**Kick-off: geared AC servo motor for rack drives**

Our buyer supplies machine builders, who fit drives into feeders and positioning axes. They now buy motor and gear separately and align the rack drive themselves. They want one geared AC servo motor with resolver that bolts on and drives the rack at once.

**Output**
- 5 N m continuous at 120 r/min, 15 N m peak, frequent reversals. The controllers are set for 25:1.
- Backlash at the output: at most 15 minutes of arc.
- Axes are horizontal. Nothing needs holding with the power off.
- Bare shaft: 550 N radially, 12 mm ahead of the gear's mounting face, and 100 N axially.

**It must fit**
- The machine's face: four M6 threads, 72 mm apart across, in rows 24 mm above and 6 mm below the output axis.
- The rack: module 1, 20°, 10 mm wide, pitch line 20 mm from the axis, mid-width 23.5 mm ahead of that face.
- Some customers use their own bracket: 60 mm frame, four M5 threads on a 70 mm circle, 37 mm centring bore.
- The driver: 100 V, 75 W class, link at mains potential, resolver supply 7 V at 10 kHz, ten-way two-row plug of 4.2 mm pitch. Cable lengths differ between customers.

**Limits**
- 180 mm long and 95 mm wide without the cable; 2.2 kg with it.
- Indoors, 0 to 40 °C, dust and light oil mist, no jets.
- A 60 N pull on the cable must not reach the connections.
- 1,500 V insulation test; all touchable metal earthed.

We plan 3,000 a year. It is a middle-priced product: cost matters, but not at the expense of backlash or alignment.

We are a motor and gear works with machining, gear cutting, grinding, winding and assembly. The usual suppliers offer castings, forgings, sheet work, plastics, rubber, heat treatment, coatings, electronics and catalogue parts.

## Design

**What the rack asks of the drive**

1. **Load cases.** At a 20 mm pitch radius, 5 N m gives 250 N at the rack. The 15 N m peak gives 750 N, or 750/cos 20° = 798 N on the tooth flank. This force acts 33 mm ahead of the gearhead's face and is worse than the 550 N at 12 mm. The motor must turn at 120 × 25 = 3,000 r/min. 75 W at that speed is 0.24 N m, and 5/25 = 0.20 N m is needed before losses, so the gear must reach 84 %.

**Getting 25:1 inside a 60 mm square**

2. **Two coaxial planetary stages.** A direct-drive motor loses. At the same magnetic shear, its 24 mm magnet would grow to 24 × 5/0.24 = 500 mm. A single planetary stage of 25 loses too, since a 36 mm ring would leave a sun of 36/24 = 1.5 mm pitch diameter. Two stages with 18, 27 and 72 teeth of module 0.5 each give 1 + 72/18 = 5. Both use the same ring gear.

3. **Pins held to suit their load.** At peak each output planet loads its pin with 15/(3 × 0.01125) = 444 N. Held at one end, with a 5.6 mm lever, the 5 mm pin would see about 200 MPa. A carrier with two cheeks halves this, so shaft and carrier are one piece of 42CrMo4. The first stage carries about a fifth of the torque, and its pins stand in a plain 6 mm disc.

4. **Backlash.** Gears are matched to 0.024 mm a mesh, and the needle cages have 0.01 mm of play. The estimate is (0.024 + 0.01)/11.25 × 1.2 = 3.6 mrad, or 12.5 minutes of arc. The 1.2 adds the first stage's fifth.

5. **Rings held by friction.** Four M3 screws clamp both rings and the bearing plate between them. At 1.7 N m each pulls about 2.8 kN. Dry faces then hold 4 × 2,800 × 0.12 × 0.022 = 30 N m against a reaction of 14.4 N m. One 3 mm dowel only sets the angle.

**A pinion that hangs 30 mm out**

6. **Bearings on both sides of the carrier.** Two 6002 stand 32.5 mm apart, and the tooth force acts 30.5 mm ahead of the front one. That bearing carries 798 × (30.5 + 32.5)/32.5 = 1,550 N, and the rear one 750 N. The static rating is 2,850 N. Side by side, 9 mm apart, the front one would see 3,500 N. A wave washer preloads the pair with 120 N, which exceeds the 100 N axial load.

7. **Shaft and pinion.** At the end of the 12 mm pinion seat, 71 MPa of bending and 44 MPa of torsion combine to a nominal 104 MPa, before the notch effect of the square shoulder. Fatigue there under reversals is still to be worked out; the shoulder may need a relief radius. The 40-tooth pinion is shrunk on with 0.015 mm, for an estimated 50 N m of grip, so reversals don't hammer the key. The bore's tolerance isn't in the model yet and must keep enough of that grip. Key and end screw are the reserve.

8. **A separate plate for the machine's holes.** Ears cast on the housing would bar customers with their own bracket. The housing therefore keeps the standard M5 face and a 37 mm pilot, and a 9.5 mm aluminium plate adds the M6 pattern. A customer's own bracket must go on before the 42 mm pinion, which cannot pass its 37 mm bore. Drives for these customers leave the works without the plate and with a bare shaft; pinion, key, washers, end screw and a fitting sheet lie in the box. The customer bolts the bracket on, heats the pinion to 200 °C in an oven and, with heat-proof gloves, slides it over the key up to the shoulder. Its bore then grows by 12 × 0.000012 × 180 = 0.026 mm, against a grip of 0.015 mm.

**A motor whose iron is its own housing**

9. **Stator.** Fifty-two sheets of 0.5 mm form the outside of the motor. A tube round them would take its wall from the iron. The corners are scooped so that a key reaches the four M4 screws of the flange. Twelve slots and eight poles would cog 24 times a turn, so the poles are skewed by 360/24 = 15°.

10. **Rotor.** A 26 mm magnet, 24 mm long, gives 0.24 N m at a shear of 9.4 kPa, which is moderate. The wire is harder pressed: 1.05 A in 0.099 mm² is 10.6 A/mm². Heat is the point to prove: the winding's temperature must be worked out before release, and 19 mm of length are free for a longer stack, but each millimetre adds about 20 g, which comes off the 0.3 kg left for the cable.

11. **Resolver zero.** A frameless resolver sits on the shaft's tail. One flat keys its rotor and also positions the shaft for magnetising, so motors start close to the same zero. Slots in the resolver stator allow the last trim. A housed resolver would need bearings and a coupling, and length.

**Mains voltage next to bare metal**

12. **Insulation and earth.** Polyester liners run 1.5 mm past the iron at each end, and a foil covers the earthed bracket over the solder joints. Earth enters at a screw on the unpainted rear bracket. It reaches the housings through the screws, and every sheet through the weld seams.

13. **Leads out at the side.** A rear outlet would add length. The side cap stands 41.4 mm from the axis, inside the plate's 42 mm. A hexagonal collar crimped on the cable bears on the cap's ribs and keeps pull off the plugs. The cable runs unbroken from the cap to the driver and is cut to each customer's length. A short cable with ten splices to an extension would let one finished motor serve every length, but the splices would lie open to the mist, and a pull on the extension would reach them and could part the earth. At the driver a saddle clamp, packed with each drive, holds the cable just before the plug. At a friction of 0.3 it must squeeze with 60/(2 × 0.3) = 100 N. Its two M4 screws can give that, but the saddle's gap and the jacket's creep decide what stays on the cable and must be settled first.

**Making it at 3,000 a year**

- Front housing, gear case, two motor brackets and rear cover: A380 die castings with drafted walls. Only seats, faces and holes are machined. Milling five hollow parts from bar would waste most of the metal.
- Adapter plate and bearing plate: 6061-T6, milled and turned; their shapes are too plain to need dies.
- Ring gears: 42CrMo4, turned and broached, 6,000 a year from one broach.
- Suns and planets: 16MnCr5, hobbed and carburised; seats and bores finished afterwards.
- Pinion: C45, hobbed, broached, hardened and blackened.
- Shafts, middle carrier, rotor yoke and end washer: turned; the shafts' seats ground.
- Gear retaining plate: laser-cut spring steel. Balance rings: stamped brass.
- Laminations: stamped, then laser-welded into a stack. Liners, wedges and foil: die-cut PET.
- Insulators and outlet cap: moulded. Cable seal: moulded NBR; cover gasket: die-cut NBR. Junction board: etched FR4.
- Bought: bearings, needle cages, pins, magnet, resolver, shaft seal, screws, connectors, cable and cable clamps.

**Assembly and service**

1. Weld the stack, insulate, wind, solder the junction board, varnish and test.
2. Build, balance and magnetise the rotor. Fit its front bearing and the front bracket, then press on the first sun, which cannot pass the shaft seal.
3. Fit the rear bearing, stator, rear bracket and resolver.
4. Connect the cable, cut to the customer's length. Slide the cover over the leads and screw on the cap.
5. Fit planets, pins and bearings to the output shaft and drop it into the warmed housing.
6. Stack ring, bearing plate and ring. Grease the output stage through the hub before the second sun closes it.
7. Add the first stage and its retaining plate, clamp them dry, then grease.
8. Add gear case and motor, then plate, key and warmed pinion, then the cable's ten-way plug. Drives for a customer's own bracket go without plate, key and pinion.

For service, four M4 screws free the motor from the gear, and the cable can be changed once cap and rear cover are off.

**Check against the brief**

The model that follows shows the drive with plate and pinion fitted, and of the cable only a short piece with its plug, without the saddle clamp.

| Target | Verdict |
|---|---|
| 5 N m continuous, 120 r/min | To be tested: motor speed at 100 V, the gear's 84 % and winding temperature |
| 15 N m peak | Bearings and ring clamp hold by calculation, the shaft only before notch and fatigue; gear teeth and motor torque to be tested |
| 25:1 | Met: 5 × 5 |
| Backlash 15′ | Estimated 12.5′; to be tested |
| 550 N radial, 100 N axial | Radial load met: 711 N on the front bearing, rated 2,850 N; the 120 N preload has only 20 N in hand, which 0.15 mm more room uses up at 120/0.9 = 133 N/mm, so the washer must be shimmed or stronger, and axial play is to be tested |
| Machine, rack and bracket interfaces | Hole pattern (72, 24 and 6 mm), pitch radius (20 mm) and mid-width (33 − 9.5 = 23.5 mm) match. Rack alignment isn't met: the 6.6 mm holes let the drive shift 0.3 mm, and 2 × 0.3 × tan 20° = 0.22 mm exceeds the pinion's 0.08 mm of backlash; dowels must be added and agreed with the buyer. A customer's own bracket fits the housing, and the bare shaft lets it go on before the pinion; shrinking the pinion on outside the works is to be tried with the fitting sheet |
| Driver and plug | Ten ways and resolver supply match; the buyer must say whether the driver reads a 4X resolver; to be tested with the driver |
| 180 mm long, 95 mm wide | Met: 160.9 and 84 mm |
| 2.2 kg | Estimated at 1.8 to 1.9 kg with only a short piece of cable. A metre of 7 mm cable is 38.5 cm³, or about 77 g at 2 g/cm³, so the 0.3 kg still free allows some 3.9 m, and a longer cable would break the limit; the buyer has yet to name the longest; to be weighed with the longest cable ordered |
| Dust and oil mist, 0 to 40 °C | To be tested on the motor. The ten-way plug is open and must lie out of the mist, at the driver |
| 60 N cable pull | To be tested at the motor's cap and in the clamp at the driver; until the customer screws that clamp down, a pull still reaches the ten-way plug and can part the earth, so the clamp must be tight before the driver is switched on |
| 1,500 V and earth | To be tested on each motor |
| Middle price | Not costed; five casting dies weigh on 3,000 a year, so the unit cost must be known before they are ordered |

There is no brake, so a load can turn the output when power is off. The plate's counterbores leave only 0.5 mm to its edge, because a 70 mm circle fills a 60 mm square. At the front face nothing is left: the 0.4 and 0.3 mm chamfers overlap by 0.2 mm and must be made smaller.

design.py (build123d, millimetres) builds the pieces and their assembly, and ends with product, the parts list, where each made piece names the folder of its shop programs. Its other words: bodies: what moves as one, the first standing still; joins: how the copies of a body hold; joints: a tree, each at 0 in the pose drawn; couples: gears, screws, belts and cables; cables: drawn only; order: each copy with the way it comes from, and how far; show: about six seconds of the product at work; stands: false if it is held, hung or bolted down; mounted: what a wall, door or bench holds; planet: wheels on a carrier; in_place: wound, tied or threaded where it sits; yearly: how many are made in a year; spec: the ratings, loads, sizes and flows of such a product; drives: what moves each axis; tolerances: datums, sizes and fits that matter, by piece. Part 1 of 2:

FILE: design.py
"""Geared AC servo actuator, 60 mm frame: 75 W motor with resolver, 25:1 planetary gearhead, adapter plate and pinion."""

import math

from build123d import *


# The axis runs along y. The gearhead's mounting face is y = 0 and the pinion points to -y.
# Each piece is built along its own z, which points to the rear; its own y points down.

# ---------------------------------------------------------------- frame
FRAME = 60
AXIS_HEIGHT = FRAME / 2
CORNER_R = 4.5
BOLT_CIRCLE = 70  # metric 60 mm gearhead and servo flange
BOLT_ANGLES = (45, 135, 225, 315)
SEAM = 0.3  # chamfer at each joint of the housing
LEAD, SMALL_LEAD = 0.4, 0.3  # lead-ins of seats and shaft ends
FLAT_HALF = 16.5  # the motor's four flats end here
FLAT_CORNER_R = 3
SCOOP_R = 4.5  # corner relief round each flange screw
DRAFT_OUT = 1  # on the gearhead's sides
DRAFT_IN = 2.5

# ---------------------------------------------------------------- adapter plate
PLATE_WIDTH = 84
PLATE_THICK = 9.5
EAR_HEIGHT = 42
EAR_CHAMFER = 3
FOOT_CHAMFER = 1
NOTCH_R = 3.5
EAR_HOLE = 6.6  # clears M6
EAR_HOLE_SPAN, EAR_HOLE_RISE, EAR_HOLE_DROP = 72, 30, 6
PLATE_CBORE, PLATE_CBORE_DEPTH, CBORE_EDGE = 9.5, 5.2, 0.4
PLATE_EDGE = 0.3
PILOT_BORE = 37
CLEAR = {2: 2.4, 3: 3.4, 4: 4.5, 5: 5.5}  # clearance holes, ISO 273 medium
PITCH = {2: 0.4, 3: 0.5, 4: 0.7, 5: 0.8}

# ---------------------------------------------------------------- pinion
PINION_MODULE, PINION_TEETH, PINION_BACKLASH = 1, 40, 0.08
PINION_FACE, PINION_LENGTH, PINION_HUB = 10, 20, 35
HUB_ROOT_R = 0.8
PINION_Y = -38
SHAFT_END, SHAFT_NECK = 12, 14
PINION_GRIP = 0.015  # the hub is shrunk on and holds 50 N m by friction, so that reversals don't hammer the key
KEY, KEY_LENGTH, KEY_DEPTH, KEYWAY_TO = 4, 16, 2.5, 7.8  # parallel key DIN 6885 A
KEY_Y = PINION_Y + PINION_LENGTH / 2
END_WASHER, END_WASHER_THICK = 18, 3
SPRING_WASHERS = {3: (6.2, 0.8), 4: (7.6, 0.9)}  # DIN 127 B: outside, thickness

# ---------------------------------------------------------------- front housing and output bearings
HOUSING_LENGTH = 35
PILOT = PILOT_BORE - 0.03
SHAFT_HOLE = SHAFT_NECK + 0.5
# The bearings straddle the output planets, 32.5 apart: the pinion's peak force of 800 N puts 1550 N on the front one (C0 2850 N).
OUTPUT_BEARING = (15, 32, 9)  # 6002
FRONT_BEARING_Y, REAR_BEARING_Y = -7, 25.5
SEAT_UNDER = 0.01  # the front bearing's seat, M7
FACE_RELIEF, FACE_WALL = 27, 2  # the pilot's face stands clear of the inner ring
SHOULDER, CARRIER_ROOM = 17, 35
OUTPUT_WAVE = (31.5, 25.5, 0.5, 0.8)  # outside, bore, thickness, fitted height: 120 N of preload, flat after 0.3
PLATE_LIP_HOLE, PLATE_LIP = 25, 1.7  # behind the wave washer
REGISTER = 50  # centres ring gears, bearing plate, gear case and motor
POCKETS, POCKET_DEPTH, POCKET_INNER, POCKET_R, RIB = 8, 6.5, 19.5, 1.6, 5.5
CORE_WALL, REGISTER_WALL, SCREW_BOSS = 2.6, 2, 8.6
CORE_END, CORE_R, HOUSING_CORE_DEPTH, CASE_CORE_DEPTH = 13, 1.3, 15, 11
PLATE_TAP, CASE_TAP, RING_TAP, END_TAP = 10, 10.5, 7, 10  # thread depths
TAP_RUNOUT, PLATE_RUNOUT, RING_RUNOUT = 2.5, 6, 1  # drilled beyond the thread

# ---------------------------------------------------------------- planetary gearing
MODULE, SUN_TEETH, PLANET_TEETH = 0.5, 18, 27
RING_TEETH = SUN_TEETH + 2 * PLANET_TEETH
STAGE_RATIO = 1 + RING_TEETH / SUN_TEETH
PRESSURE_ANGLE = 20
BACKLASH = 0.012  # off each tooth, in sets matched after hardening; with the needles' play, 12.5 minutes of arc at the output
PIN_CIRCLE = MODULE * (SUN_TEETH + PLANET_TEETH)
OUTPUT_PIN_ANGLES, INPUT_PIN_ANGLES = (0, 120, 240), (60, 180, 300)
OUTPUT_FACE, INPUT_FACE = 10, 8  # as wide as their needle cages
PIN, OUTPUT_PIN_LENGTH, INPUT_PIN_LENGTH = 5, 22, 14
PIN_OVER, PIN_HOLE = 0.01, 4.98  # m6 pins in holes from an undersize dowel reamer
NEEDLE, NEEDLE_PLAY = 1.5, 0.01  # needle cages K 5x8, with needles of the sort 0/-0.002
RACE = round(PIN + PIN_OVER + 2 * NEEDLE + NEEDLE_PLAY, 2)  # each planet's bore is their outer race, honed to suit the m6 pin
THRUST, THRUST_THICK = 10, 0.5  # DIN 988
FLOAT = 0.1  # each side of a planet
CARRIER, CARRIER_Y, FRONT_CHEEK = 33, 3, 6.5
BAY_Y, BAY_LENGTH = CARRIER_Y + FRONT_CHEEK, OUTPUT_FACE + 2 * (THRUST_THICK + FLOAT)  # a planet's bay between the cheeks
BAY_WIDTH, BAY_R, BAY_FLOOR = 16.5, 2.2, 2
CARRIER_END, HUB_END = CARRIER_Y + OUTPUT_PIN_LENGTH, REAR_BEARING_Y + OUTPUT_BEARING[2]
OUTPUT_PLANET_Y = BAY_Y + THRUST_THICK + FLOAT
SUN_WAY = 10.6  # through the carrier's hub
BUSH, BUSH_LENGTH, BUSH_PROUD, NOSE_PLAY = 8, 6, 0.3, 0.12  # the bush's end takes the sun's thrust; its bore lets the sun float
OUTPUT_SUN_Y = BAY_Y + BUSH_PROUD + 2 * FLOAT
SUN_STUB, STUB_PRESS = 7, 0.035
PRESS = 0.02  # a pressed shaft is so much over its hole
SEAT_OVER = 0.005  # a bearing's seat, k5
SHEET = 1
RING_Y, RING_LENGTH, BEARING_PLATE_LENGTH = BAY_Y, 12, 19
BEARING_PLATE_Y = RING_Y + RING_LENGTH
INPUT_RING_Y = BEARING_PLATE_Y + BEARING_PLATE_LENGTH
GEAR_PLATE_Y = INPUT_RING_Y + RING_LENGTH
RING_OUTSIDE, RING_TIP = REGISTER - 0.02, MODULE * (RING_TEETH - 1.6)
RING_SCREW_CIRCLE = 44
RING_DOWEL, RING_DOWEL_LENGTH, RING_DOWEL_SUNK, RING_DOWEL_HOLE = (21.8, 0), 40, 5, 3.05  # clocks both rings and the plate between them
SHEET_DISC, GEAR_PLATE_HOLE, DISC_SCREW_HOLE = 49.6, 12, 3.4
INPUT_PLANET_Y = GEAR_PLATE_Y - FLOAT - INPUT_FACE
MIDDLE_THICK = 6
MIDDLE_Y = INPUT_PLANET_Y - FLOAT - THRUST_THICK - MIDDLE_THICK
INPUT_SUN_FACE, INPUT_SUN_BORE = 9, 5
INPUT_SUN_Y = INPUT_PLANET_Y + FLOAT
CASE_LENGTH = 25

# ---------------------------------------------------------------- motor
MOTOR_Y = HOUSING_LENGTH + CASE_LENGTH
FLANGE_THICK, BRACKET_LENGTH = 6, 12
MOTOR_PILOT, MOTOR_PILOT_HEIGHT, MOTOR_PILOT_INSIDE = REGISTER - 0.03, 2.5, 43
STATOR_Y = MOTOR_Y + BRACKET_LENGTH
LAMINATION, LAMINATIONS = 0.5, 52
STACK = LAMINATION * LAMINATIONS  # stacked to this height within 0.25, by a sheet more or less
BACK_Y = STATOR_Y + STACK
SLOTS, POLES = 12, 8
SKEW = 360 // math.lcm(SLOTS, POLES)  # of the poles from end to end of the magnet: one period of the cogging, which it cancels
ROTOR, AIR_GAP = 26, 0.4
TOOTH, SLOT_OPENING, SHOE_TOP, SLOT_BOTTOM, SLOT_R = 3.6, 2, 14.8, 22.4, 0.25
TIE_CIRCLE = 56  # through-screws and dowels
TIE_ANGLES, DOWEL_ANGLES, EARTH_ANGLE = (60, 120, 240, 300), (30, 210), 150
DOWEL, DOWEL_LENGTH, DOWEL_SUNK, DOWEL_PUNCH = 3, 32, 3, 3.1
TIE_TAP = 7.5
MOTOR_BEARING = (8, 22, 7)  # 608
BOSS, COIL_ROOM, COIL_ROOM_DEPTH = 26, 49.6, 8.5
BOSS_SETBACK = 0.6  # from the stack
SEAL, SEAL_OVER, SEAL_WIDTH, SEAL_BOSS = 16, 0.2, 4, 22
SEAL_TRACK, SEAL_CONE = 7, 1.2  # under the bearing's bore, which passes over it
MOTOR_WAVE = (21.7, 15.8, 0.2, 1.6)  # outside, bore, thickness, fitted height: 1.2 from free and 1.4 from flat
WAVES, LIP_HOLE = 3, 13
MOTOR_FRONT_BEARING_Y, MOTOR_REAR_BEARING_Y = STATOR_Y - BOSS_SETBACK - MOTOR_BEARING[2], BACK_Y + BOSS_SETBACK
COLLAR, YOKE_BORE, YOKE, TAIL = 12, 10, 20, 6
YOKE_PRESS = 0.03  # about H7/s6: this fit alone carries the motor's torque
TAIL_FLAT = 2.5  # from the axis; it keys the resolver's rotor, and the magnetising fixture sets the poles by it
GLUE = 0.03
MAGNET_LENGTH = STACK - 2 * SHEET

# ---------------------------------------------------------------- insulation, coils and junction board
END_PLATE, GUARD_HEIGHT, GUARD_THICK = 1.5, 3, 1.2
TONGUE, TONGUE_LENGTH = 2.6, 2  # the insulator's tongues sit in the slots' bottoms
LINER, LINER_PLAY, WINDOW_R = 0.25, 0.03, 0.5
LINER_LENGTH = STACK + 2 * END_PLATE  # in one length, 1.5 past the iron at each end
WEDGE, WEDGE_THICK, WEDGE_R = 3.5, 0.5, 0.5
INSULATOR = 48
PEG, PEG_HEIGHT, PEG_CIRCLE, PEG_ANGLES = 1.3, 1.6, 46, (15, 135, 255)
COIL_FROM, COIL_TO, COIL_BUILD = 15.9, 21.2, 2.3
NEEDLE_LANE = 1.5  # between two coils; 56 turns fill 63 % of the 11.1 mm2 beside it
WIRE, TAIL_RADII = 0.4, (16.9, 20.9)
BOARD_THICK, BOARD_INSIDE, BOARD_OUTSIDE = 1.2, 30, 48.6
BOARD_Y = BACK_Y + END_PLATE + GUARD_HEIGHT
TAB_WIDTH, TAB_TO, LEAD_R, LEAD_PITCH = 12, 26.4, 24.8, 3
TAIL_HOLE, LEAD_HOLE, PEG_HOLE = 0.7, 1, 1.6
PHASE_PLUG, SIGNAL_PLUG, SIGNAL_PITCH = (9.4, 2.6), (6.6, 1.9), 1  # wide, high
LEAD_PLUG_LENGTH, SOCKET_DEPTH, SOCKET_WALL, SOCKET_BACK = 6, 3.5, 0.7, 1.4
PHASE_SOCKET_R, SIGNAL_SOCKET_R = 24.3, 22.6  # to their floors
HEADER_PIN, HEADER_PIN_LENGTH = 0.7, 2
FOIL, FOIL_BORE, FOIL_THICK = 45, 29, 0.25

# ---------------------------------------------------------------- rear bracket and resolver
REAR_BRACKET, WEB_FROM, WEB_TO = 54.4, 7, 9
LUG, POST, POST_HEIGHT = 6.4, 6, 13.5
WINDOW_HALF, WINDOW_FROM = 7, 17.5
REAR_LIP_HOLE, REAR_BOSS_TO = 17, 9.5
PAD_INSIDE, PAD_OUTSIDE, PAD_TO, SPIGOT_TO = 36, 48.4, 11, 12.5
RESOLVER, RESOLVER_STACK, RESOLVER_BORE, RESOLVER_TEETH, RESOLVER_LOBES = 44, 2, 20.8, 10, 4
RESOLVER_SCREW_CIRCLE, RESOLVER_SCREW_ANGLES = 39.6, (0, 105, 255)
RESOLVER_Y = BACK_Y + PAD_TO

# ---------------------------------------------------------------- rear cover and outlet
GASKET, GASKET_FITTED, GASKET_WIDTH, GASKET_INSET = 1, 0.8, 2, 0.1
COVER_Y, COVER_LENGTH, COVER_EDGE = BACK_Y + GASKET_FITTED, 16.2, 1.5
COVER_WALL, COVER_DRAFT = 2, 1.3
COVER_PAD, SPOT_FACE, SPOT_DEPTH = 7.4, 6, 0.3
COUNTERSINK = 6.9  # ISO 10642 M3
NOTCH_HALF, NOTCH_DEPTH = 7.5, 12.7  # open to the front, so that the cover slides on over the leads
CAP_LUG_HALF, CAP_LUG_LENGTH, CAP_LUG_HEIGHT = 12.2, 10, 3
# The cap, its seal and the collar have x along the motor from the cover's rim, and z outward from the left side.
HOOD_OUT, HOOD_HALF, HOOD_FROM, HOOD_TO, HOOD_R = 10, 15, -3.3, 15.7, 2.5
WAIST_FROM, WAIST_TO, WAIST_IN, WAIST_R = 4.2, 6.7, 0.8, 3.5
CHAMBER_HALF, CHAMBER_FROM, CHAMBER_TO, CHAMBER_OUT = 13, -1.5, 13.5, 8.2
NOSE_HALF, NOSE_FROM, NOSE_TO, NOSE_OUT, NOSE_WALL = 6.9, -12.5, 1, 11.4, 1.5
BUSH_TO, COLLAR_FROM = -9.6, -8.1  # a rib stands between the seal's bush and the collar's pocket
CABLE_COLLAR, CABLE_COLLAR_LENGTH = 8.4, 4  # crimped to a hexagon
BUSH_SQUEEZE, CABLE_GRIP = 0.3, 0.6  # the bush is so much over its pocket a side, and under its cable
CAP_SCREWS, CAP_BOSS, CAP_CBORE, CAP_FLOOR = [(5.5, side * 10.1) for side in (-1, 1)], 7, 4.4, 1.5
CAP_DRAFT, POCKET_DRAFT = 1, 2

# ---------------------------------------------------------------- harness
CABLE, CABLE_OFFSET, LEAD_WIRE, SIGNAL_WIRE, DRAIN_WIRE = 7, 5.5, 1.2, 0.9, 0.6
CABLE_BEND, CABLE_SHOWN = 6 * CABLE, 65  # the straight piece stands for each customer's length
SHRINK_WALL, SLEEVE_NECK, SLEEVE_MOUTH = 0.45, 5.2, 6.6
TIE_WIDTH, TIE_THICK, TIE_RIBS = 2.5, 1, 32
PLUG_PITCH, PLUG_COLUMNS, PLUG_BODY, PLUG_LENGTH, SILO = 4.2, 5, 10, 19.6, 3.7  # two-row 4.2 mm crimp housing
PLUG_GAP = 12  # from the sleeve's mouth to the plug


# ================================================================ helpers
def polar(r, angle):
    return r * math.cos(math.radians(angle)), r * math.sin(math.radians(angle))


def around(circle, angles):
    return [polar(circle / 2, a) for a in angles]


def level(z):
    return Plane.XY.offset(z)


def contour(start, steps, edge=LEAD, inside=False, plain=()):
    """Points (r, z) of a stepped shaft or bore from start; steps are (diameter, where it ends). Proud corners are chamfered, but for the plain steps."""
    way, points = (-1 if inside else 1), []
    for k, (d, end) in enumerate(steps):
        r, begin = d / 2, steps[k - 1][1] if k else start
        before, after = (way * (d - steps[j][0]) / 2 if 0 <= j < len(steps) else 9 for j in (k - 1, k + 1))
        first, last = (edge if step > 1.5 * edge and k not in plain else 0 for step in (before, after))
        points += [(r - way * first, begin), (r, begin + first)] if first else [(r, begin)]
        points += [(r, end - last), (r - way * last, end)] if last else [(r, end)]
    return points


def half_section(outside, inside=None):
    inside = inside or [(0, outside[0][1]), (0, outside[-1][1])]
    with BuildSketch(Plane.XZ) as section:
        Polygon(*outside, *reversed(inside), align=None)
    return section.sketch


def annulus(outside, inside, z=0):
    with BuildSketch(level(z)) as ring:
        Circle(outside / 2)
        Circle(inside / 2, mode=Mode.SUBTRACT)
    return ring.sketch


def discs(d, places, z):
    with BuildSketch(level(z)) as spots:
        with Locations(*places):
            Circle(d / 2)
    return spots.sketch


def tapped_hole(size, depth, runout=TAP_RUNOUT):
    """A blind thread with its drilled end, going down from z = 0."""
    core = (size - PITCH[size]) / 2
    with BuildPart() as hole:
        revolve(half_section([(size / 2, 0), (size / 2, -depth), (core, -depth), (core, -depth - runout)], [(0, 0), (0, -depth - runout - core * math.tan(math.radians(20)))]), Axis.Z)
    return hole.part


def from_rear(places, z):
    return [Pos(x, y, z) for x, y in places]


def from_front(places, z):
    return [Pos(x, y, z) * Rot(180, 0, 0) for x, y in places]


def flank(module, teeth, low, high, thinned):
    """An involute flank from radius low to high: (radius, degrees from the tooth's middle)."""
    alpha = math.radians(PRESSURE_ANGLE)
    base = module * teeth / 2 * math.cos(alpha)
    half = (math.pi * module / 2 - thinned) / (module * teeth) + math.tan(alpha) - alpha
    first, last = (math.sqrt(max(r / base, 1) ** 2 - 1) for r in (low, high))
    rolls = [math.sqrt(first**2 + (last**2 - first**2) * (k / 4) ** 1.5) for k in range(5)]
    return [(base * math.hypot(1, t), math.degrees(half - t + math.atan(t))) for t in rolls]


def gear_outline(module, teeth, z, thinned, low=None, high=None):
    """A spur gear with a tooth on +x. With low and high it is the opening of an internal gear."""
    low, high = low or module * (teeth / 2 - 1.25), high or module * (teeth / 2 + 1)
    side = flank(module, teeth, low, high, thinned)
    (foot, foot_angle), (_, tip_angle), step = side[0], side[-1], 360 / teeth
    edges = []
    for k in range(teeth):
        a = k * step
        for way in (-1, 1):
            edges.append(Edge.make_spline([Vector(*polar(r, a + way * t), z) for r, t in side]))
            if foot > low + 1e-3:
                edges.append(Edge.make_line(*((*polar(r, a + way * foot_angle), z) for r in (low, foot))))
        edges.append(Edge.make_three_point_arc(*((*polar(high, a + t), z) for t in (-tip_angle, 0, tip_angle))))
        edges.append(Edge.make_three_point_arc(*((*polar(low, a + t), z) for t in (foot_angle, step / 2, step - foot_angle))))
    return Face(Wire(edges))


def square_outline(z, inset=0):
    with BuildSketch(level(z)) as square:
        RectangleRounded(FRAME - 2 * inset, FRAME - 2 * inset, CORNER_R - inset)
    return square.sketch


def motor_corner(inset=0):
    """One scooped corner of the motor, from the +x flat to the +y flat: three arcs (start, middle, end) joined by tangents."""
    centre, scoop = Vector(FRAME / 2 - FLAT_CORNER_R, FLAT_HALF), Vector(*polar(BOLT_CIRCLE / 2, 45))
    reach = scoop - centre
    turn = math.degrees(math.atan2(reach.Y, reach.X) - math.acos((FLAT_CORNER_R + SCOOP_R) / reach.length))
    shoulder = [(centre + Vector(*polar(FLAT_CORNER_R - inset, a))) for a in (0, turn / 2, turn)]
    hollow = [(scoop + Vector(*polar(SCOOP_R + inset, a))) for a in (180 + turn, 225, 270 - turn)]
    return [[(p.X, p.Y) for p in shoulder], [(p.X, p.Y) for p in hollow], [(p.Y, p.X) for p in reversed(shoulder)]]


def motor_outline(z, inset=0):
    arcs = [[Vector(x, y, z).rotate(Axis.Z, 90 * k) for x, y in arc] for k in range(4) for arc in motor_corner(inset)]
    edges = [Edge.make_three_point_arc(*arc) for arc in arcs] + [Edge.make_line(a[2], b[0]) for a, b in zip(arcs, arcs[1:] + arcs[:1])]
    return Face(Wire(edges))


def slope(height, degrees):
    return height * math.tan(math.radians(degrees))


def rim(part, z):
    return part.faces().filter_by(Plane.XY).filter_by_position(Axis.Z, z - 0.01, z + 0.01).sort_by(SortBy.AREA)[-1].outer_wire().edges()


PLATE_SCREWS = around(BOLT_CIRCLE, BOLT_ANGLES)
EAR_HOLES = [(side * EAR_HOLE_SPAN / 2, EAR_HOLE_DROP - FRAME / 2 + row * EAR_HOLE_RISE) for side in (-1, 1) for row in (0, 1)]


def plate_outline():
    ear, half, under = PLATE_WIDTH / 2, FRAME / 2, EAR_HEIGHT - FRAME / 2
    with BuildSketch() as outline:
        with Locations((0, (under - half) / 2)):
            Rectangle(PLATE_WIDTH, EAR_HEIGHT)
        Rectangle(FRAME, FRAME)
        chamfer([v for v in outline.vertices() if abs(v.X) > ear - 1], EAR_CHAMFER)
        chamfer([v for v in outline.vertices() if v.Y > half - 1], FOOT_CHAMFER)
        fillet([v for v in outline.vertices() if abs(abs(v.X) - half) < 0.1 and abs(v.Y - under) < 0.1], NOTCH_R)
    return outline.sketch


def make_adapter_plate():
    with BuildPart() as plate:
        extrude(plate_outline(), PLATE_THICK, dir=(0, 0, 1))
        chamfer(rim(plate.part, 0) + rim(plate.part, PLATE_THICK), PLATE_EDGE)
        with Locations(*from_front(PLATE_SCREWS, 0)):
            CounterBoreHole(CLEAR[5] / 2, PLATE_CBORE / 2, PLATE_CBORE_DEPTH)
            CounterSinkHole(PLATE_CBORE / 2, PLATE_CBORE / 2 + CBORE_EDGE, PLATE_CBORE_DEPTH, 90)
        for side in (from_front, from_rear):
            z = 0 if side is from_front else PLATE_THICK
            for d, places in ((PILOT_BORE, [(0, 0)]), (EAR_HOLE, EAR_HOLES)):
                with Locations(*side(places, z)):
                    CounterSinkHole(d / 2, d / 2 + PLATE_EDGE, PLATE_THICK, 90)
    return plate.part


PINION_STEPS = [(PINION_MODULE * (PINION_TEETH + 2), PINION_FACE), (PINION_HUB, PINION_LENGTH)]


def make_pinion():
    with BuildPart() as pinion:
        revolve(half_section(contour(0, PINION_STEPS), contour(0, [(SHAFT_END, PINION_LENGTH)], inside=True)), Axis.Z)
        fillet(pinion.edges().filter_by(GeomType.CIRCLE).filter_by_position(Axis.Z, PINION_FACE - 0.01, PINION_FACE + 0.01).sort_by(SortBy.RADIUS)[0], HUB_ROOT_R)
        extrude(tooth_gaps(PINION_MODULE, PINION_TEETH, PINION_BACKLASH), PINION_FACE + 1, dir=(0, 0, 1), mode=Mode.SUBTRACT)
        with BuildSketch():
            Rectangle(KEYWAY_TO, KEY, align=(Align.MIN, Align.CENTER))
        extrude(amount=PINION_LENGTH, mode=Mode.SUBTRACT)
    return pinion.part


def tooth_gaps(module, teeth, thinned, z=-0.5):
    """What the hob takes from a blank."""
    tip = module * (teeth / 2 + 1.05)
    with BuildSketch(level(z)) as gaps:
        Circle(tip + 1)
        add(gear_outline(module, teeth, 0, thinned, high=tip), mode=Mode.SUBTRACT)
    return gaps.sketch


def bushing(outside, inside, length, edge=0.0):
    with BuildPart() as ring:
        revolve(half_section(contour(0, [(outside, length)], edge), contour(0, [(inside, length)], edge, True)), Axis.Z)
    return ring.part


END_WASHER_SIZES = (END_WASHER, CLEAR[4], END_WASHER_THICK, 0.2)


def make_retaining_washer():
    return bushing(*END_WASHER_SIZES)


# ================================================================ gearhead
RING_SCREWS = around(RING_SCREW_CIRCLE, BOLT_ANGLES)
HOUSING_BORE = [(SHAFT_HOLE, FACE_WALL - PLATE_THICK), (FACE_RELIEF, FRONT_BEARING_Y), (OUTPUT_BEARING[1] - SEAT_UNDER, FRONT_BEARING_Y + OUTPUT_BEARING[2]), (CARRIER_ROOM, RING_Y), (REGISTER, HOUSING_LENGTH)]


def corner_pocket(z, inset):
    """Between the register's wall, the outer wall and a screw's boss."""
    side = FRAME / 2 - CORE_WALL - CORE_END - 2 * inset
    with BuildSketch(level(z)) as pocket:
        with Locations((CORE_END + inset, CORE_END + inset)):
            Rectangle(side, side, align=Align.MIN)
        Circle(REGISTER / 2 + REGISTER_WALL + inset, mode=Mode.SUBTRACT)
        with Locations(PLATE_SCREWS[0]):
            Circle(SCREW_BOSS / 2 + inset, mode=Mode.SUBTRACT)
        fillet(pocket.vertices(), CORE_R - inset)
    return pocket.sketch


def floor_pocket(z, inset):
    """Under the register's floor, between two of the ribs that take the ring screws and the dowel."""
    with BuildSketch(level(z)) as pocket:
        with Locations(((RIB / 2 + inset) / math.tan(math.pi / POCKETS), RIB / 2 + inset)):
            Polygon((0, 0), (FRAME, 0), polar(FRAME, 360 / POCKETS), align=None)
        Circle(REGISTER / 2 - inset, mode=Mode.INTERSECT)
        Circle(POCKET_INNER + inset, mode=Mode.SUBTRACT)
        fillet(pocket.vertices(), POCKET_R - inset)
    return pocket.sketch


def cored(pocket, depth):
    """The room that a drafted core leaves, from its mouth at z = 0 up."""
    with BuildPart() as core:
        loft([pocket(0, 0), pocket(depth, slope(depth, DRAFT_IN))], ruled=True)
        fillet(rim(core.part, depth), 0.6)
    return core.part


def housing_shell():
    """The front housing's drafted body, cored from both ends to keep its walls even."""
    floor, corner = cored(floor_pocket, POCKET_DEPTH), cored(corner_pocket, HOUSING_CORE_DEPTH)
    with BuildPart() as shell:
        extrude(square_outline(HOUSING_LENGTH), -HOUSING_LENGTH, taper=DRAFT_OUT)
        with PolarLocations(0, POCKETS):
            add(floor, mode=Mode.SUBTRACT)
        with PolarLocations(0, 4):
            add([corner, corner.mirror(level(HOUSING_LENGTH / 2))], mode=Mode.SUBTRACT)
    return shell.part


def make_front_housing():
    with BuildPart() as housing:
        add(housing_shell())
        chamfer(rim(housing.part, HOUSING_LENGTH), SEAM)
        revolve(half_section(contour(-PLATE_THICK, [(PILOT, 0), (PILOT + 1, 1)])[:3]), Axis.Z)
        revolve(half_section(contour(-PLATE_THICK, HOUSING_BORE, inside=True, plain=(0, 1, 3))), Axis.Z, mode=Mode.SUBTRACT)
        with Locations(*from_front(PLATE_SCREWS, 0)):
            add(tapped_hole(5, PLATE_TAP, PLATE_RUNOUT), mode=Mode.SUBTRACT)
        with Locations(*from_rear(PLATE_SCREWS, HOUSING_LENGTH)):
            add(tapped_hole(4, CASE_TAP), mode=Mode.SUBTRACT)
        with Locations(*from_rear(RING_SCREWS, RING_Y)):
            add(tapped_hole(3, RING_TAP, RING_RUNOUT), mode=Mode.SUBTRACT)
        with Locations(*from_rear([RING_DOWEL], RING_Y)):
            CounterSinkHole(DOWEL / 2, DOWEL / 2 + SMALL_LEAD, RING_DOWEL_SUNK + 1, 90)
    return housing.part


def case_shell():
    core = cored(corner_pocket, CASE_CORE_DEPTH)
    with BuildPart() as shell:
        extrude(square_outline(0), CASE_LENGTH, taper=DRAFT_OUT)
        with PolarLocations(0, 4):
            add([core, core.mirror(level(CASE_LENGTH / 2))], mode=Mode.SUBTRACT)
    return shell.part


def make_gear_case():
    with BuildPart() as case:
        add(case_shell())
        chamfer(rim(case.part, 0) + rim(case.part, CASE_LENGTH), SEAM)
        revolve(half_section(contour(0, [(REGISTER, CASE_LENGTH)], inside=True)), Axis.Z, mode=Mode.SUBTRACT)
        with Locations(*from_front(PLATE_SCREWS, 0)):
            Hole(CLEAR[4] / 2)
    return case.part


SHAFT_TIP_Y = PINION_Y + 0.5  # short of the pinion's face, so that the end screw clamps
SHAFT_STEPS = [
    (SHAFT_END + PINION_GRIP, PINION_Y + PINION_LENGTH), (SHAFT_NECK, FRONT_BEARING_Y), (OUTPUT_BEARING[0] + SEAT_OVER, FRONT_BEARING_Y + OUTPUT_BEARING[2]), (SHOULDER, CARRIER_Y),
    (CARRIER, CARRIER_END), (SHOULDER, REAR_BEARING_Y), (OUTPUT_BEARING[0] + SEAT_OVER, HUB_END),
]
SHAFT_SHOULDERS = (1, 3, 5)  # left square, for the pinion and the bearings to seat on
BUSH_POCKET, PIN_LEAD = BUSH_LENGTH + 0.5, 0.2
OUTPUT_PINS, INPUT_PINS = around(PIN_CIRCLE, OUTPUT_PIN_ANGLES), around(PIN_CIRCLE, INPUT_PIN_ANGLES)


def planet_bay():
    with BuildPart() as bay:
        with BuildSketch(Plane.YZ.offset(BAY_FLOOR)):
            with Locations((0, BAY_Y + BAY_LENGTH / 2)):
                RectangleRounded(BAY_WIDTH, BAY_LENGTH, BAY_R)
        extrude(amount=CARRIER / 2)
    return bay.part


def make_output_shaft():
    """Shaft and second-stage carrier in one: two cheeks on three posts hold each pin at both ends, between the two bearings."""
    bay = planet_bay()
    with BuildPart() as shaft:
        revolve(half_section(contour(SHAFT_TIP_Y, SHAFT_STEPS, SMALL_LEAD, plain=SHAFT_SHOULDERS)), Axis.Z)
        with BuildSketch(Plane((SHAFT_END / 2 - KEY_DEPTH, 0, KEY_Y), x_dir=(0, 0, 1), z_dir=(1, 0, 0))):
            SlotOverall(KEY_LENGTH, KEY)
        extrude(amount=KEY, mode=Mode.SUBTRACT)
        with Locations(*from_front([(0, 0)], SHAFT_TIP_Y)):
            add(tapped_hole(4, END_TAP), mode=Mode.SUBTRACT)
        with Locations((0, 0, HUB_END)):
            CounterSinkHole(SUN_WAY / 2, SUN_WAY / 2 + LEAD, HUB_END - BAY_Y, 90)
        with Locations((0, 0, BAY_Y)):
            CounterSinkHole(BUSH / 2, BUSH / 2 + SMALL_LEAD, BUSH_POCKET, 90)
        with Locations(*from_rear(OUTPUT_PINS, CARRIER_END)):
            CounterSinkHole(PIN_HOLE / 2, PIN_HOLE / 2 + PIN_LEAD, OUTPUT_PIN_LENGTH, 90)
        with PolarLocations(0, len(OUTPUT_PINS)):
            add(bay, mode=Mode.SUBTRACT)
    return shaft.part


def ring_holes(length):
    """For the four screws and the dowel that pass through the ring gears and the bearing plate."""
    with BuildPart() as holes:
        extrude(discs(CLEAR[3], RING_SCREWS, 0), length)
        with Locations(RING_DOWEL):
            add(dowel_way(length))
    return holes.part


def dowel_way(length):
    with BuildPart() as way:
        revolve(half_section(contour(0, [(RING_DOWEL_HOLE, length)], SMALL_LEAD, True)), Axis.Z)
    return way.part


WAVE_FLOOR = HUB_END + OUTPUT_WAVE[3] - BEARING_PLATE_Y
BEARING_PLATE_BORE = [(CARRIER_ROOM, REAR_BEARING_Y - BEARING_PLATE_Y), (OUTPUT_BEARING[1], WAVE_FLOOR), (PLATE_LIP_HOLE, WAVE_FLOOR + PLATE_LIP), (CARRIER_ROOM, BEARING_PLATE_LENGTH)]


def make_bearing_plate():
    """Carries the rear output bearing and its wave washer between the two ring gears, and centres the gear case."""
    with BuildPart() as plate:
        revolve(half_section(contour(0, [(RING_OUTSIDE, BEARING_PLATE_LENGTH)]), contour(0, BEARING_PLATE_BORE, inside=True, plain=(2,))), Axis.Z)
        add(ring_holes(BEARING_PLATE_LENGTH), mode=Mode.SUBTRACT)
    return plate.part


def make_gear_retaining_plate():
    with BuildPart() as disc:
        extrude(annulus(SHEET_DISC, GEAR_PLATE_HOLE), SHEET)
        with Locations(*from_rear(RING_SCREWS, SHEET)):
            Hole(DISC_SCREW_HOLE / 2)
    return disc.part


RING_BORE = [(RING_TIP, RING_LENGTH)]
RING_ROOT_R = MODULE * (RING_TEETH / 2 + 1.25)


def ring_opening(z):
    return gear_outline(MODULE, RING_TEETH, z, -BACKLASH, RING_TIP / 2 - 0.05, RING_ROOT_R)


def make_ring_gear():
    """The same ring serves each stage, either way up."""
    with BuildPart() as ring:
        revolve(half_section(contour(0, [(RING_OUTSIDE, RING_LENGTH)]), contour(0, RING_BORE, SMALL_LEAD, True)), Axis.Z)
        extrude(ring_opening(0), RING_LENGTH, dir=(0, 0, 1), mode=Mode.SUBTRACT)
        add(ring_holes(RING_LENGTH), mode=Mode.SUBTRACT)
    return ring.part


def tip_diameter(teeth):
    return MODULE * (teeth + 2)


GEAR_EDGE = 0.2


def bored_gear(teeth, face, bore):
    with BuildPart() as gear:
        add(bushing(tip_diameter(teeth), bore, face, GEAR_EDGE))
        extrude(tooth_gaps(MODULE, teeth, BACKLASH), face + 1, dir=(0, 0, 1), mode=Mode.SUBTRACT)
    return gear.part


def make_output_planet():
    return bored_gear(PLANET_TEETH, OUTPUT_FACE, RACE)


def make_input_planet():
    return bored_gear(PLANET_TEETH, INPUT_FACE, RACE)


def make_input_sun():
    return bored_gear(SUN_TEETH, INPUT_SUN_FACE, INPUT_SUN_BORE)


OUTPUT_SUN_FACE = MIDDLE_Y - OUTPUT_SUN_Y
SUN_NOSE_FROM = -BUSH_LENGTH
OUTPUT_SUN_STEPS = [(PIN - NOSE_PLAY, 0), (tip_diameter(SUN_TEETH), OUTPUT_SUN_FACE), (SUN_STUB + STUB_PRESS, OUTPUT_SUN_FACE + MIDDLE_THICK - 0.2)]


def make_output_sun():
    """It reaches through the output carrier's hub, which guides it into mesh; its stub is pressed into the middle carrier."""
    with BuildPart() as sun:
        revolve(half_section(contour(SUN_NOSE_FROM, OUTPUT_SUN_STEPS, SMALL_LEAD)), Axis.Z)
        extrude(tooth_gaps(MODULE, SUN_TEETH, BACKLASH), OUTPUT_SUN_FACE + 1, dir=(0, 0, 1), mode=Mode.SUBTRACT)
    return sun.part


MIDDLE_SIZES = (CARRIER, SUN_STUB, MIDDLE_THICK, SMALL_LEAD)


def make_middle_carrier():
    with BuildPart() as carrier:
        add(bushing(*MIDDLE_SIZES))
        with Locations(*from_rear(INPUT_PINS, MIDDLE_THICK)):
            CounterSinkHole(PIN_HOLE / 2, PIN_HOLE / 2 + SMALL_LEAD, MIDDLE_THICK, 90)
    return carrier.part


# ================================================================ motor
TIES, DOWELS = around(TIE_CIRCLE, TIE_ANGLES), around(TIE_CIRCLE, DOWEL_ANGLES)
BOSS_TOP = BRACKET_LENGTH - BOSS_SETBACK
BRACKET_BORE = [(SEAL, SEAL_WIDTH - MOTOR_PILOT_HEIGHT), (LIP_HOLE, MOTOR_FRONT_BEARING_Y - MOTOR_Y - MOTOR_WAVE[3]), (MOTOR_BEARING[1], BOSS_TOP)]


def front_bracket_shell():
    """Flange, scooped body and the room for the coil ends, round the bearing boss."""
    floor = BRACKET_LENGTH - COIL_ROOM_DEPTH
    lean = slope(COIL_ROOM_DEPTH, DRAFT_IN + 1)
    with BuildSketch(Plane.XZ) as room:
        Polygon((0, BRACKET_LENGTH), (0, BOSS_TOP), (BOSS / 2, BOSS_TOP), (BOSS / 2 + lean, floor), (COIL_ROOM / 2 - lean, floor), (COIL_ROOM / 2, BRACKET_LENGTH), align=None)
        fillet(room.vertices().group_by(Axis.Y)[0], 1)
    with BuildPart() as shell:
        extrude(motor_outline(FLANGE_THICK, slope(FLANGE_THICK, 2) + 0.05), BRACKET_LENGTH - FLANGE_THICK, dir=(0, 0, 1), taper=2)
        extrude(square_outline(0), FLANGE_THICK, taper=2)
        revolve(room.sketch, Axis.Z, mode=Mode.SUBTRACT)
    return shell.part


def pilot_recess(stock=0.0):
    """The groove between the motor's pilot and its seal boss."""
    depth = MOTOR_PILOT_HEIGHT + stock
    lean = slope(depth, 6)
    with BuildSketch(Plane.XZ) as groove:
        Polygon((MOTOR_PILOT_INSIDE / 2 + lean, -depth), (MOTOR_PILOT_INSIDE / 2, 0), (SEAL_BOSS / 2, 0), (SEAL_BOSS / 2 - lean, -depth), align=None)
        fillet(groove.vertices().group_by(Axis.Y)[-1], 0.8)
    return groove.sketch


def make_front_bracket():
    with BuildPart() as bracket:
        add(front_bracket_shell())
        chamfer(rim(bracket.part, 0), SEAM)
        revolve(half_section(contour(-MOTOR_PILOT_HEIGHT, [(MOTOR_PILOT, 0), (MOTOR_PILOT + 1, 1)])[:3]), Axis.Z)
        revolve(pilot_recess(), Axis.Z, mode=Mode.SUBTRACT)
        revolve(half_section(contour(-MOTOR_PILOT_HEIGHT, BRACKET_BORE, inside=True, plain=(1,))), Axis.Z, mode=Mode.SUBTRACT)
        with Locations(*from_rear(PLATE_SCREWS, FLANGE_THICK)):
            Hole(CLEAR[4] / 2)
        with Locations(*from_rear(TIES, BRACKET_LENGTH)):
            add(tapped_hole(3, TIE_TAP, 2), mode=Mode.SUBTRACT)
        with Locations(*from_rear(DOWELS, BRACKET_LENGTH)):
            CounterSinkHole(DOWEL / 2, DOWEL / 2 + SMALL_LEAD, DOWEL_SUNK + 1, 90)
    return bracket.part


SLOT_HALF = 180 / SLOTS
SLOT_CORNERS = (2, 3, 5, 6)  # those beside the teeth
STATOR_BORE = ROTOR + 2 * AIR_GAP


def slot_side():
    """Half a slot beside the tooth on +x, from the slot's opening to the middle of its bottom."""
    mouth = slope(SHOE_TOP, SLOT_HALF) - SLOT_OPENING / 2 / math.cos(math.radians(SLOT_HALF))
    return [(SHOE_TOP, mouth), (SHOE_TOP, TOOTH / 2), (SLOT_BOTTOM, TOOTH / 2), (SLOT_BOTTOM, slope(SLOT_BOTTOM, SLOT_HALF))]


def across_slot(points):
    """The same points on the next tooth's side, in reverse order."""
    return [polar(math.hypot(x, y), 2 * SLOT_HALF - math.degrees(math.atan2(y, x))) for x, y in reversed(points)]


def slot_outline(inward=3):
    side = slot_side()
    mouth = [(side[0][0] - polar(inward, SLOT_HALF)[0], side[0][1] - polar(inward, SLOT_HALF)[1])]
    return mouth + side + across_slot(mouth + side[:-1])


def lamination_face():
    with BuildSketch() as slot:
        Polygon(*slot_outline(), align=None)
        corners = [Vector(p) for k, p in enumerate(slot_outline()) if k in SLOT_CORNERS]
        fillet([v for v in slot.vertices() if any((Vector(v) - c).length < 0.01 for c in corners)], SLOT_R)
    with BuildSketch() as sheet:
        add(motor_outline(0))
        Circle(STATOR_BORE / 2, mode=Mode.SUBTRACT)
        with PolarLocations(0, SLOTS):
            add(slot.sketch, mode=Mode.SUBTRACT)
        for d, places in ((CLEAR[3], TIES), (DOWEL_PUNCH, DOWELS)):
            with Locations(*places):
                Circle(d / 2, mode=Mode.SUBTRACT)
    return sheet.sketch


def make_stator_lamination():
    with BuildPart() as lamination:
        extrude(lamination_face(), LAMINATION, dir=(0, 0, 1))
    return lamination.part


# Liner and tongue are drawn in a slot whose middle lies on +x.
SLOT_LIP, _, SLOT_CHORD, SLOT_APEX = (Vector(p).rotate(Axis.Z, -SLOT_HALF).X for p in slot_side())
LINER_FROM, LINER_TO = SLOT_LIP + LINER_PLAY, SLOT_CHORD - LINER_PLAY


def liner_side(inset):
    """One side of the liner's section: the lip's end, the fold at the tooth's shoe and the fold at the slot's bottom."""
    def beside_tooth(x):
        return x, slope(x, SLOT_HALF) - (TOOTH / 2 + LINER_PLAY + inset) / math.cos(math.radians(SLOT_HALF))

    return [(LINER_FROM + inset, SLOT_OPENING / 2), beside_tooth(LINER_FROM + inset), beside_tooth(LINER_TO - inset)]


def both_sides(points):
    return points + [(x, -y) for x, y in reversed(points)]


def corners_at(sketch, points):
    return [v for v in sketch.vertices() if any(math.dist((v.X, v.Y), p) < 0.01 for p in points)]


def make_slot_liner():
    """Polyester film that lines the slot from one tooth's shoe to the next."""
    outer, inner = both_sides(liner_side(0)), both_sides(liner_side(LINER))
    with BuildPart() as liner:
        with BuildSketch() as section:
            Polygon(*reversed(outer), *inner, align=None)
            fillet(corners_at(section, outer[1:-1]), 2 * LINER)
            fillet(corners_at(section, inner[1:-1]), LINER)
        extrude(amount=LINER_LENGTH)
    return liner.part


def make_slot_wedge():
    """Lies on the liner's lips and shuts the winding in."""
    with BuildPart() as wedge:
        with BuildSketch():
            RectangleRounded(LINER_LENGTH, WEDGE, WEDGE_R)
        extrude(amount=WEDGE_THICK)
    return wedge.part


PEGS = around(PEG_CIRCLE, PEG_ANGLES)


def make_insulator():
    """End plate with a window for each slot's liner; tongues below it, and coil guards and three pegs for the board above it."""
    top, points = END_PLATE + GUARD_HEIGHT, slot_outline()
    with BuildSketch() as window:
        Polygon(*points[:4], *points[5:], align=None)
        fillet(corners_at(window, [points[k] for k in SLOT_CORNERS]), WINDOW_R)
    with BuildSketch() as tongue:
        back = SLOT_APEX - LINER_PLAY
        Polygon((back, 0), *both_sides([(back - slope(TONGUE / 2, SLOT_HALF), TONGUE / 2), (SLOT_CHORD, TONGUE / 2)]), align=None)
    with BuildPart() as insulator:
        with BuildSketch():
            Circle(INSULATOR / 2)
            Circle(STATOR_BORE / 2 + 0.6, mode=Mode.SUBTRACT)
            with PolarLocations(0, SLOTS):
                add(window.sketch, mode=Mode.SUBTRACT)
        extrude(amount=END_PLATE)
        with BuildSketch():
            with PolarLocations(0, SLOTS, start_angle=SLOT_HALF):
                add(tongue.sketch)
        extrude(amount=-TONGUE_LENGTH)
        with BuildSketch(level(END_PLATE)):
            with PolarLocations(COIL_FROM - 0.2 - GUARD_THICK / 2, SLOTS):
                Rectangle(GUARD_THICK, TOOTH - 0.1)
        extrude(amount=GUARD_HEIGHT, taper=1)
        lean = slope(GUARD_HEIGHT, 1)
        revolve(half_section([(INSULATOR / 2 - 0.1, END_PLATE), (INSULATOR / 2 - 0.1 - lean, top)], [(SLOT_BOTTOM, END_PLATE), (SLOT_BOTTOM + lean, top)]), Axis.Z)
        extrude(discs(PEG, PEGS, top), PEG_HEIGHT)
    return insulator.part


def make_coil():
    """56 turns round the tooth on +x, about the middle of the stack, with both ends led up to the board; drawn as one solid"""
    inside, length, lane = TOOTH + 2 * (LINER_PLAY + LINER), STACK + 2 * END_PLATE, NEEDLE_LANE / math.cos(math.radians(SLOT_HALF))
    with BuildPart() as coil:
        for u in (COIL_FROM, COIL_TO):
            with BuildSketch(Plane.YZ.offset(u)):
                RectangleRounded(2 * slope(u, SLOT_HALF) - lane, length + 2 * COIL_BUILD, COIL_BUILD)
        loft(ruled=True)
        Box(2 * SLOT_BOTTOM, inside, length, mode=Mode.SUBTRACT)
        extrude(discs(WIRE, [(r, 0) for r in TAIL_RADII], length / 2 + 1), GUARD_HEIGHT + BOARD_THICK - 0.5)
    return coil.part


COIL_ENDS = [[polar(r, k * 360 / SLOTS) for r in TAIL_RADII] for k in range(SLOTS)]
LEADS = [(-LEAD_R, k * LEAD_PITCH) for k in (-1, 0, 1)]


def board_outline():
    with BuildSketch() as outline:
        Circle(BOARD_OUTSIDE / 2)
        Rectangle(TAB_TO, TAB_WIDTH, align=(Align.MAX, Align.CENTER))
        fillet(outline.vertices().filter_by(lambda v: v.X < 0), 1)
        Circle(BOARD_INSIDE / 2, mode=Mode.SUBTRACT)
    return outline.sketch


def make_junction_board():
    with BuildPart() as board:
        extrude(board_outline(), BOARD_THICK, dir=(0, 0, 1))
        for d, places in ((TAIL_HOLE, sum(COIL_ENDS, [])), (LEAD_HOLE, LEADS), (PEG_HOLE, PEGS)):
            with Locations(*from_rear(places, BOARD_THICK)):
                Hole(d / 2)
    return board.part


def make_insulating_foil():
    """Lines the earthed rear bracket over the board's solder joints."""
    return bushing(FOIL, FOIL_BORE, FOIL_THICK)


MOTOR_SHAFT_Y = INPUT_SUN_Y + 0.2
MOTOR_SHAFT_STEPS = [
    (INPUT_SUN_BORE + PRESS, INPUT_SUN_Y + INPUT_SUN_FACE), (SEAL_TRACK, MOTOR_FRONT_BEARING_Y), (MOTOR_BEARING[0] + SEAT_OVER, MOTOR_FRONT_BEARING_Y + MOTOR_BEARING[2]), (COLLAR, STATOR_Y),
    (YOKE_BORE + YOKE_PRESS, MOTOR_REAR_BEARING_Y), (MOTOR_BEARING[0] + SEAT_OVER, RESOLVER_Y), (TAIL + PRESS, RESOLVER_Y + RESOLVER_STACK + 1),
]


def motor_shaft_outline(steps):
    """The seal's track begins with a slim cone, which opens the lip."""
    track, begin = steps[1][0] / 2, steps[0][1]
    return [(r, begin + SEAL_CONE) if (r, z) == (track, begin + SMALL_LEAD) else (r, z) for r, z in contour(MOTOR_SHAFT_Y, steps, SMALL_LEAD)]


def make_motor_shaft():
    with BuildPart() as shaft:
        revolve(half_section(motor_shaft_outline(MOTOR_SHAFT_STEPS)), Axis.Z)
        with Locations((TAIL_FLAT, 0, RESOLVER_Y)):
            Box(TAIL, TAIL, TAIL, align=(Align.MIN, Align.CENTER, Align.MIN), mode=Mode.SUBTRACT)
    return shaft.part


YOKE_SIZES = (YOKE, YOKE_BORE, MAGNET_LENGTH, SMALL_LEAD)
BALANCE_SIZES = (ROTOR - 0.6, YOKE_BORE + 0.2, SHEET)


def make_rotor_yoke():
    return bushing(*YOKE_SIZES)


def make_balance_ring():
    return bushing(*BALANCE_SIZES)


def make_magnet():
    """One ring, which gets its eight skewed poles once it is on the shaft."""
    return bushing(ROTOR, YOKE + 2 * GLUE, MAGNET_LENGTH, 0.2)


EARTH = polar(TIE_CIRCLE / 2, EARTH_ANGLE)
RESOLVER_SCREWS = around(RESOLVER_SCREW_CIRCLE, RESOLVER_SCREW_ANGLES)
REAR_BOSS_FROM = MOTOR_REAR_BEARING_Y - BACK_Y
REAR_BORE = [(MOTOR_BEARING[1], REAR_BOSS_FROM + MOTOR_BEARING[2]), (REAR_LIP_HOLE, REAR_BOSS_TO)]


def window():
    """The way of the leads through the rear bracket's wall and web."""
    with BuildPart() as way:
        with BuildSketch(level(-2)) as mouth:
            with Locations((-WINDOW_FROM, 0)):
                Rectangle(FRAME / 2, 2 * WINDOW_HALF, align=(Align.MAX, Align.CENTER))
            fillet(mouth.vertices(), 2)
        extrude(amount=POST_HEIGHT + 6, taper=-3)
    return way.part

def rear_bracket_shell(stock=0.0):
    """A shallow cup with the bearing boss inside, the resolver's pad on its back, and lugs for screws and dowels."""
    wall, boss, pad = slope(WEB_TO, 2), slope(WEB_FROM, 4), slope(SPIGOT_TO - WEB_TO, 3)
    with BuildSketch(Plane.XZ) as room:
        Polygon((0, -stock), (0, REAR_BOSS_FROM), (BOSS / 2, REAR_BOSS_FROM), (BOSS / 2 + boss, WEB_FROM), (COIL_ROOM / 2 + 0.4 - boss, WEB_FROM), (COIL_ROOM / 2 + 0.4, -stock), align=None)
        fillet(room.vertices().group_by(Axis.Y)[-1], 0.8)
    with BuildSketch(Plane.XZ) as cup:
        Polygon((0, -stock), (REAR_BRACKET / 2, -stock), (REAR_BRACKET / 2 - wall, WEB_TO), (PAD_OUTSIDE / 2, WEB_TO), (PAD_OUTSIDE / 2 - pad, SPIGOT_TO),
                (RESOLVER / 2 - 0.8 * stock, SPIGOT_TO), (RESOLVER / 2 - stock, PAD_TO + stock), (PAD_INSIDE / 2 + pad, PAD_TO + stock), (PAD_INSIDE / 2, WEB_TO),
                (BOSS / 2, WEB_TO), (BOSS / 2 - 0.1, REAR_BOSS_TO), (0, REAR_BOSS_TO), align=None)
        fillet(cup.vertices().filter_by(lambda v: abs(v.Y - WEB_TO) < 0.01 and BOSS + 1 < 2 * v.X < PAD_OUTSIDE + 1), 0.6)
    with BuildPart() as shell:
        revolve(cup.sketch, Axis.Z)
        extrude(discs(LUG, TIES + [EARTH], -stock), WEB_TO + stock, taper=2)
        extrude(discs(POST, DOWELS, -stock), POST_HEIGHT + 2 * stock, taper=1.5)
        revolve(room.sketch, Axis.Z, mode=Mode.SUBTRACT)
        add(window(), mode=Mode.SUBTRACT)
    return shell.part


def make_rear_bracket():
    with BuildPart() as bracket:
        add(rear_bracket_shell())
        revolve(half_section(contour(REAR_BOSS_FROM, REAR_BORE, inside=True, plain=(1,))), Axis.Z, mode=Mode.SUBTRACT)
        with Locations(*from_rear(TIES, WEB_TO)):
            Hole(CLEAR[3] / 2)
        with Locations(*from_rear([EARTH, *DOWELS], POST_HEIGHT)):
            Hole(3 / 2)  # M3; in the posts the front end is reamed for the dowel
        with Locations(*from_front(DOWELS, 0)):
            CounterSinkHole(DOWEL / 2, DOWEL / 2 + SMALL_LEAD, DOWEL_SUNK, 90)
        with Locations(*from_rear(RESOLVER_SCREWS, PAD_TO)):
            Hole(2 / 2)  # M2
    return bracket.part


COVER_FLOOR = COVER_LENGTH - COVER_WALL
COVER_PAD_Z = BACK_Y + POST_HEIGHT - COVER_Y


def outlet_notch():
    """The leads' way through the cover's left wall, drawn just outside it."""
    lean = slope(NOTCH_DEPTH, 3)
    with BuildSketch(Plane.YZ.offset(-FRAME / 2 - 4)) as notch:
        Polygon((NOTCH_HALF + lean, 0), (NOTCH_HALF, NOTCH_DEPTH), (-NOTCH_HALF, NOTCH_DEPTH), (-NOTCH_HALF - lean, 0), align=None)
        fillet(notch.vertices().group_by(Axis.Y)[-1], 1)
    return notch.sketch


def cover_room():
    with BuildPart() as room:
        extrude(motor_outline(0, COVER_WALL - 0.3), COVER_FLOOR, dir=(0, 0, 1), taper=DRAFT_IN)
        fillet(rim(room.part, COVER_FLOOR), 0.6)
    return room.part


def cover_shell():
    with BuildPart() as shell:
        extrude(motor_outline(0), COVER_LENGTH, dir=(0, 0, 1), taper=COVER_DRAFT)
        fillet(rim(shell.part, COVER_LENGTH), COVER_EDGE)
        with BuildSketch():  # the notch parts this block into the two lugs for the outlet's cap
            with Locations((1.5 - FRAME / 2, 0)):
                RectangleRounded(CAP_LUG_HEIGHT + 2, 2 * CAP_LUG_HALF, 0.4, align=(Align.MAX, Align.CENTER))
        extrude(amount=CAP_LUG_LENGTH, taper=COVER_DRAFT)
        add(cover_room(), mode=Mode.SUBTRACT)
        extrude(discs(COVER_PAD, DOWELS, COVER_FLOOR), COVER_PAD_Z - SPOT_DEPTH - COVER_FLOOR, taper=8)
        extrude(outlet_notch(), 8, dir=(1, 0, 0), mode=Mode.SUBTRACT)
    return shell.part


OUTLET_SIDE = Plane((-FRAME / 2, 0, 0), x_dir=(0, 0, 1), z_dir=(-1, 0, 0))


def make_rear_cover():
    with BuildPart() as cover:
        add(cover_shell())
        extrude(discs(SPOT_FACE, DOWELS, COVER_PAD_Z), -2 * SPOT_DEPTH, mode=Mode.SUBTRACT)  # these seat on the posts and set the gasket's squeeze
        with Locations(*from_rear(DOWELS, COVER_LENGTH)):
            CounterSinkHole(CLEAR[3] / 2, COUNTERSINK / 2, counter_sink_angle=90)
        split(bisect_by=OUTLET_SIDE.offset(CAP_LUG_HEIGHT), keep=Keep.BOTTOM)  # the lugs are milled flat and set the squeeze of the outlet's seal
        with Locations(*(OUTLET_SIDE.location * place for place in from_rear(CAP_SCREWS, CAP_LUG_HEIGHT))):
            Hole(2 / 2, CAP_LUG_HEIGHT + COVER_WALL + 1)  # M2
    return cover.part


def make_cover_gasket():
    with BuildPart() as gasket:
        with BuildSketch():
            add(motor_outline(0, GASKET_INSET))
            add(motor_outline(0, GASKET_INSET + GASKET_WIDTH), mode=Mode.SUBTRACT)
        extrude(amount=GASKET)
    return gasket.part


def mound(x0, x1, half, top, radius, draft, foot=GASKET_FITTED):
    """A drafted block on the cover's side, with its upright and top edges rounded."""
    with BuildPart() as block:
        with BuildSketch(level(foot)):
            with Locations(((x0 + x1) / 2, 0)):
                RectangleRounded(x1 - x0, 2 * half, radius + slope(top - foot, draft) + 0.1)
        extrude(amount=top - foot, taper=draft)
        fillet(rim(block.part, top), radius)
    return block.part


POCKET_HALF, POCKET_OUT = NOSE_HALF - NOSE_WALL, NOSE_OUT - NOSE_WALL


def cap_room():
    """The chamber for the leads, less the screws' bosses; the pockets for bush and collar, and the cable's way through their ribs."""
    way = CABLE / 2 + 0.1
    with BuildPart() as room:
        add(mound(CHAMBER_FROM, CHAMBER_TO, CHAMBER_HALF, CHAMBER_OUT, 2, CAP_DRAFT))
        with BuildSketch(level(CAP_LUG_HEIGHT)):
            with Locations(*[(x, y + math.copysign(CAP_BOSS / 2, y)) for x, y in CAP_SCREWS]):
                SlotOverall(2 * CAP_BOSS, CAP_BOSS, rotation=90)
        extrude(amount=CHAMBER_OUT, taper=-CAP_DRAFT, mode=Mode.SUBTRACT)
        for x0, x1 in ((NOSE_FROM - 2, BUSH_TO), (COLLAR_FROM, HOOD_FROM)):
            add(mound(x0, x1, POCKET_HALF, POCKET_OUT, 0.5, POCKET_DRAFT))
        with BuildSketch(Plane.YZ.offset(NOSE_FROM)):
            with BuildLine():
                foot = way + slope(CABLE_OFFSET, POCKET_DRAFT)
                Polyline((-way, CABLE_OFFSET), (-foot, GASKET_FITTED), (foot, GASKET_FITTED), (way, CABLE_OFFSET))
                ThreePointArc((way, CABLE_OFFSET), (0, CABLE_OFFSET + way), (-way, CABLE_OFFSET))
            make_face()
        extrude(amount=NOSE_TO - NOSE_WALL - NOSE_FROM)
    return room.part


def make_outlet_cap():
    """A waisted hood over the leads. Its nose squeezes the seal's bush and holds the cable's collar against pull, push and twist."""
    lobes = [mound(x0, x1, HOOD_HALF, HOOD_OUT, HOOD_R, CAP_DRAFT) for x0, x1 in ((HOOD_FROM, WAIST_FROM), (WAIST_TO, HOOD_TO))]
    waist = mound(HOOD_FROM + WAIST_IN, HOOD_TO - WAIST_IN, HOOD_HALF - WAIST_IN, HOOD_OUT - WAIST_IN, WAIST_R, CAP_DRAFT)
    nose, room = mound(NOSE_FROM, NOSE_TO, NOSE_HALF, NOSE_OUT, 1, CAP_DRAFT), cap_room()
    with BuildPart() as cap:
        add([*lobes, waist, nose])
        add(room, mode=Mode.SUBTRACT)
        extrude(discs(CAP_CBORE, CAP_SCREWS, CAP_LUG_HEIGHT + CAP_FLOOR), HOOD_OUT, taper=-CAP_DRAFT, mode=Mode.SUBTRACT)
        extrude(discs(CLEAR[2], CAP_SCREWS, CAP_LUG_HEIGHT), CAP_FLOOR, mode=Mode.SUBTRACT)
    return cap.part


def outlet_bore(start=NOSE_FROM):
    with BuildPart() as bore:
        with BuildSketch(Plane.YZ.offset(start)):
            with Locations((0, CABLE_OFFSET)):
                Circle((CABLE - CABLE_GRIP) / 2)
        extrude(amount=BUSH_TO - start)
    return bore.part
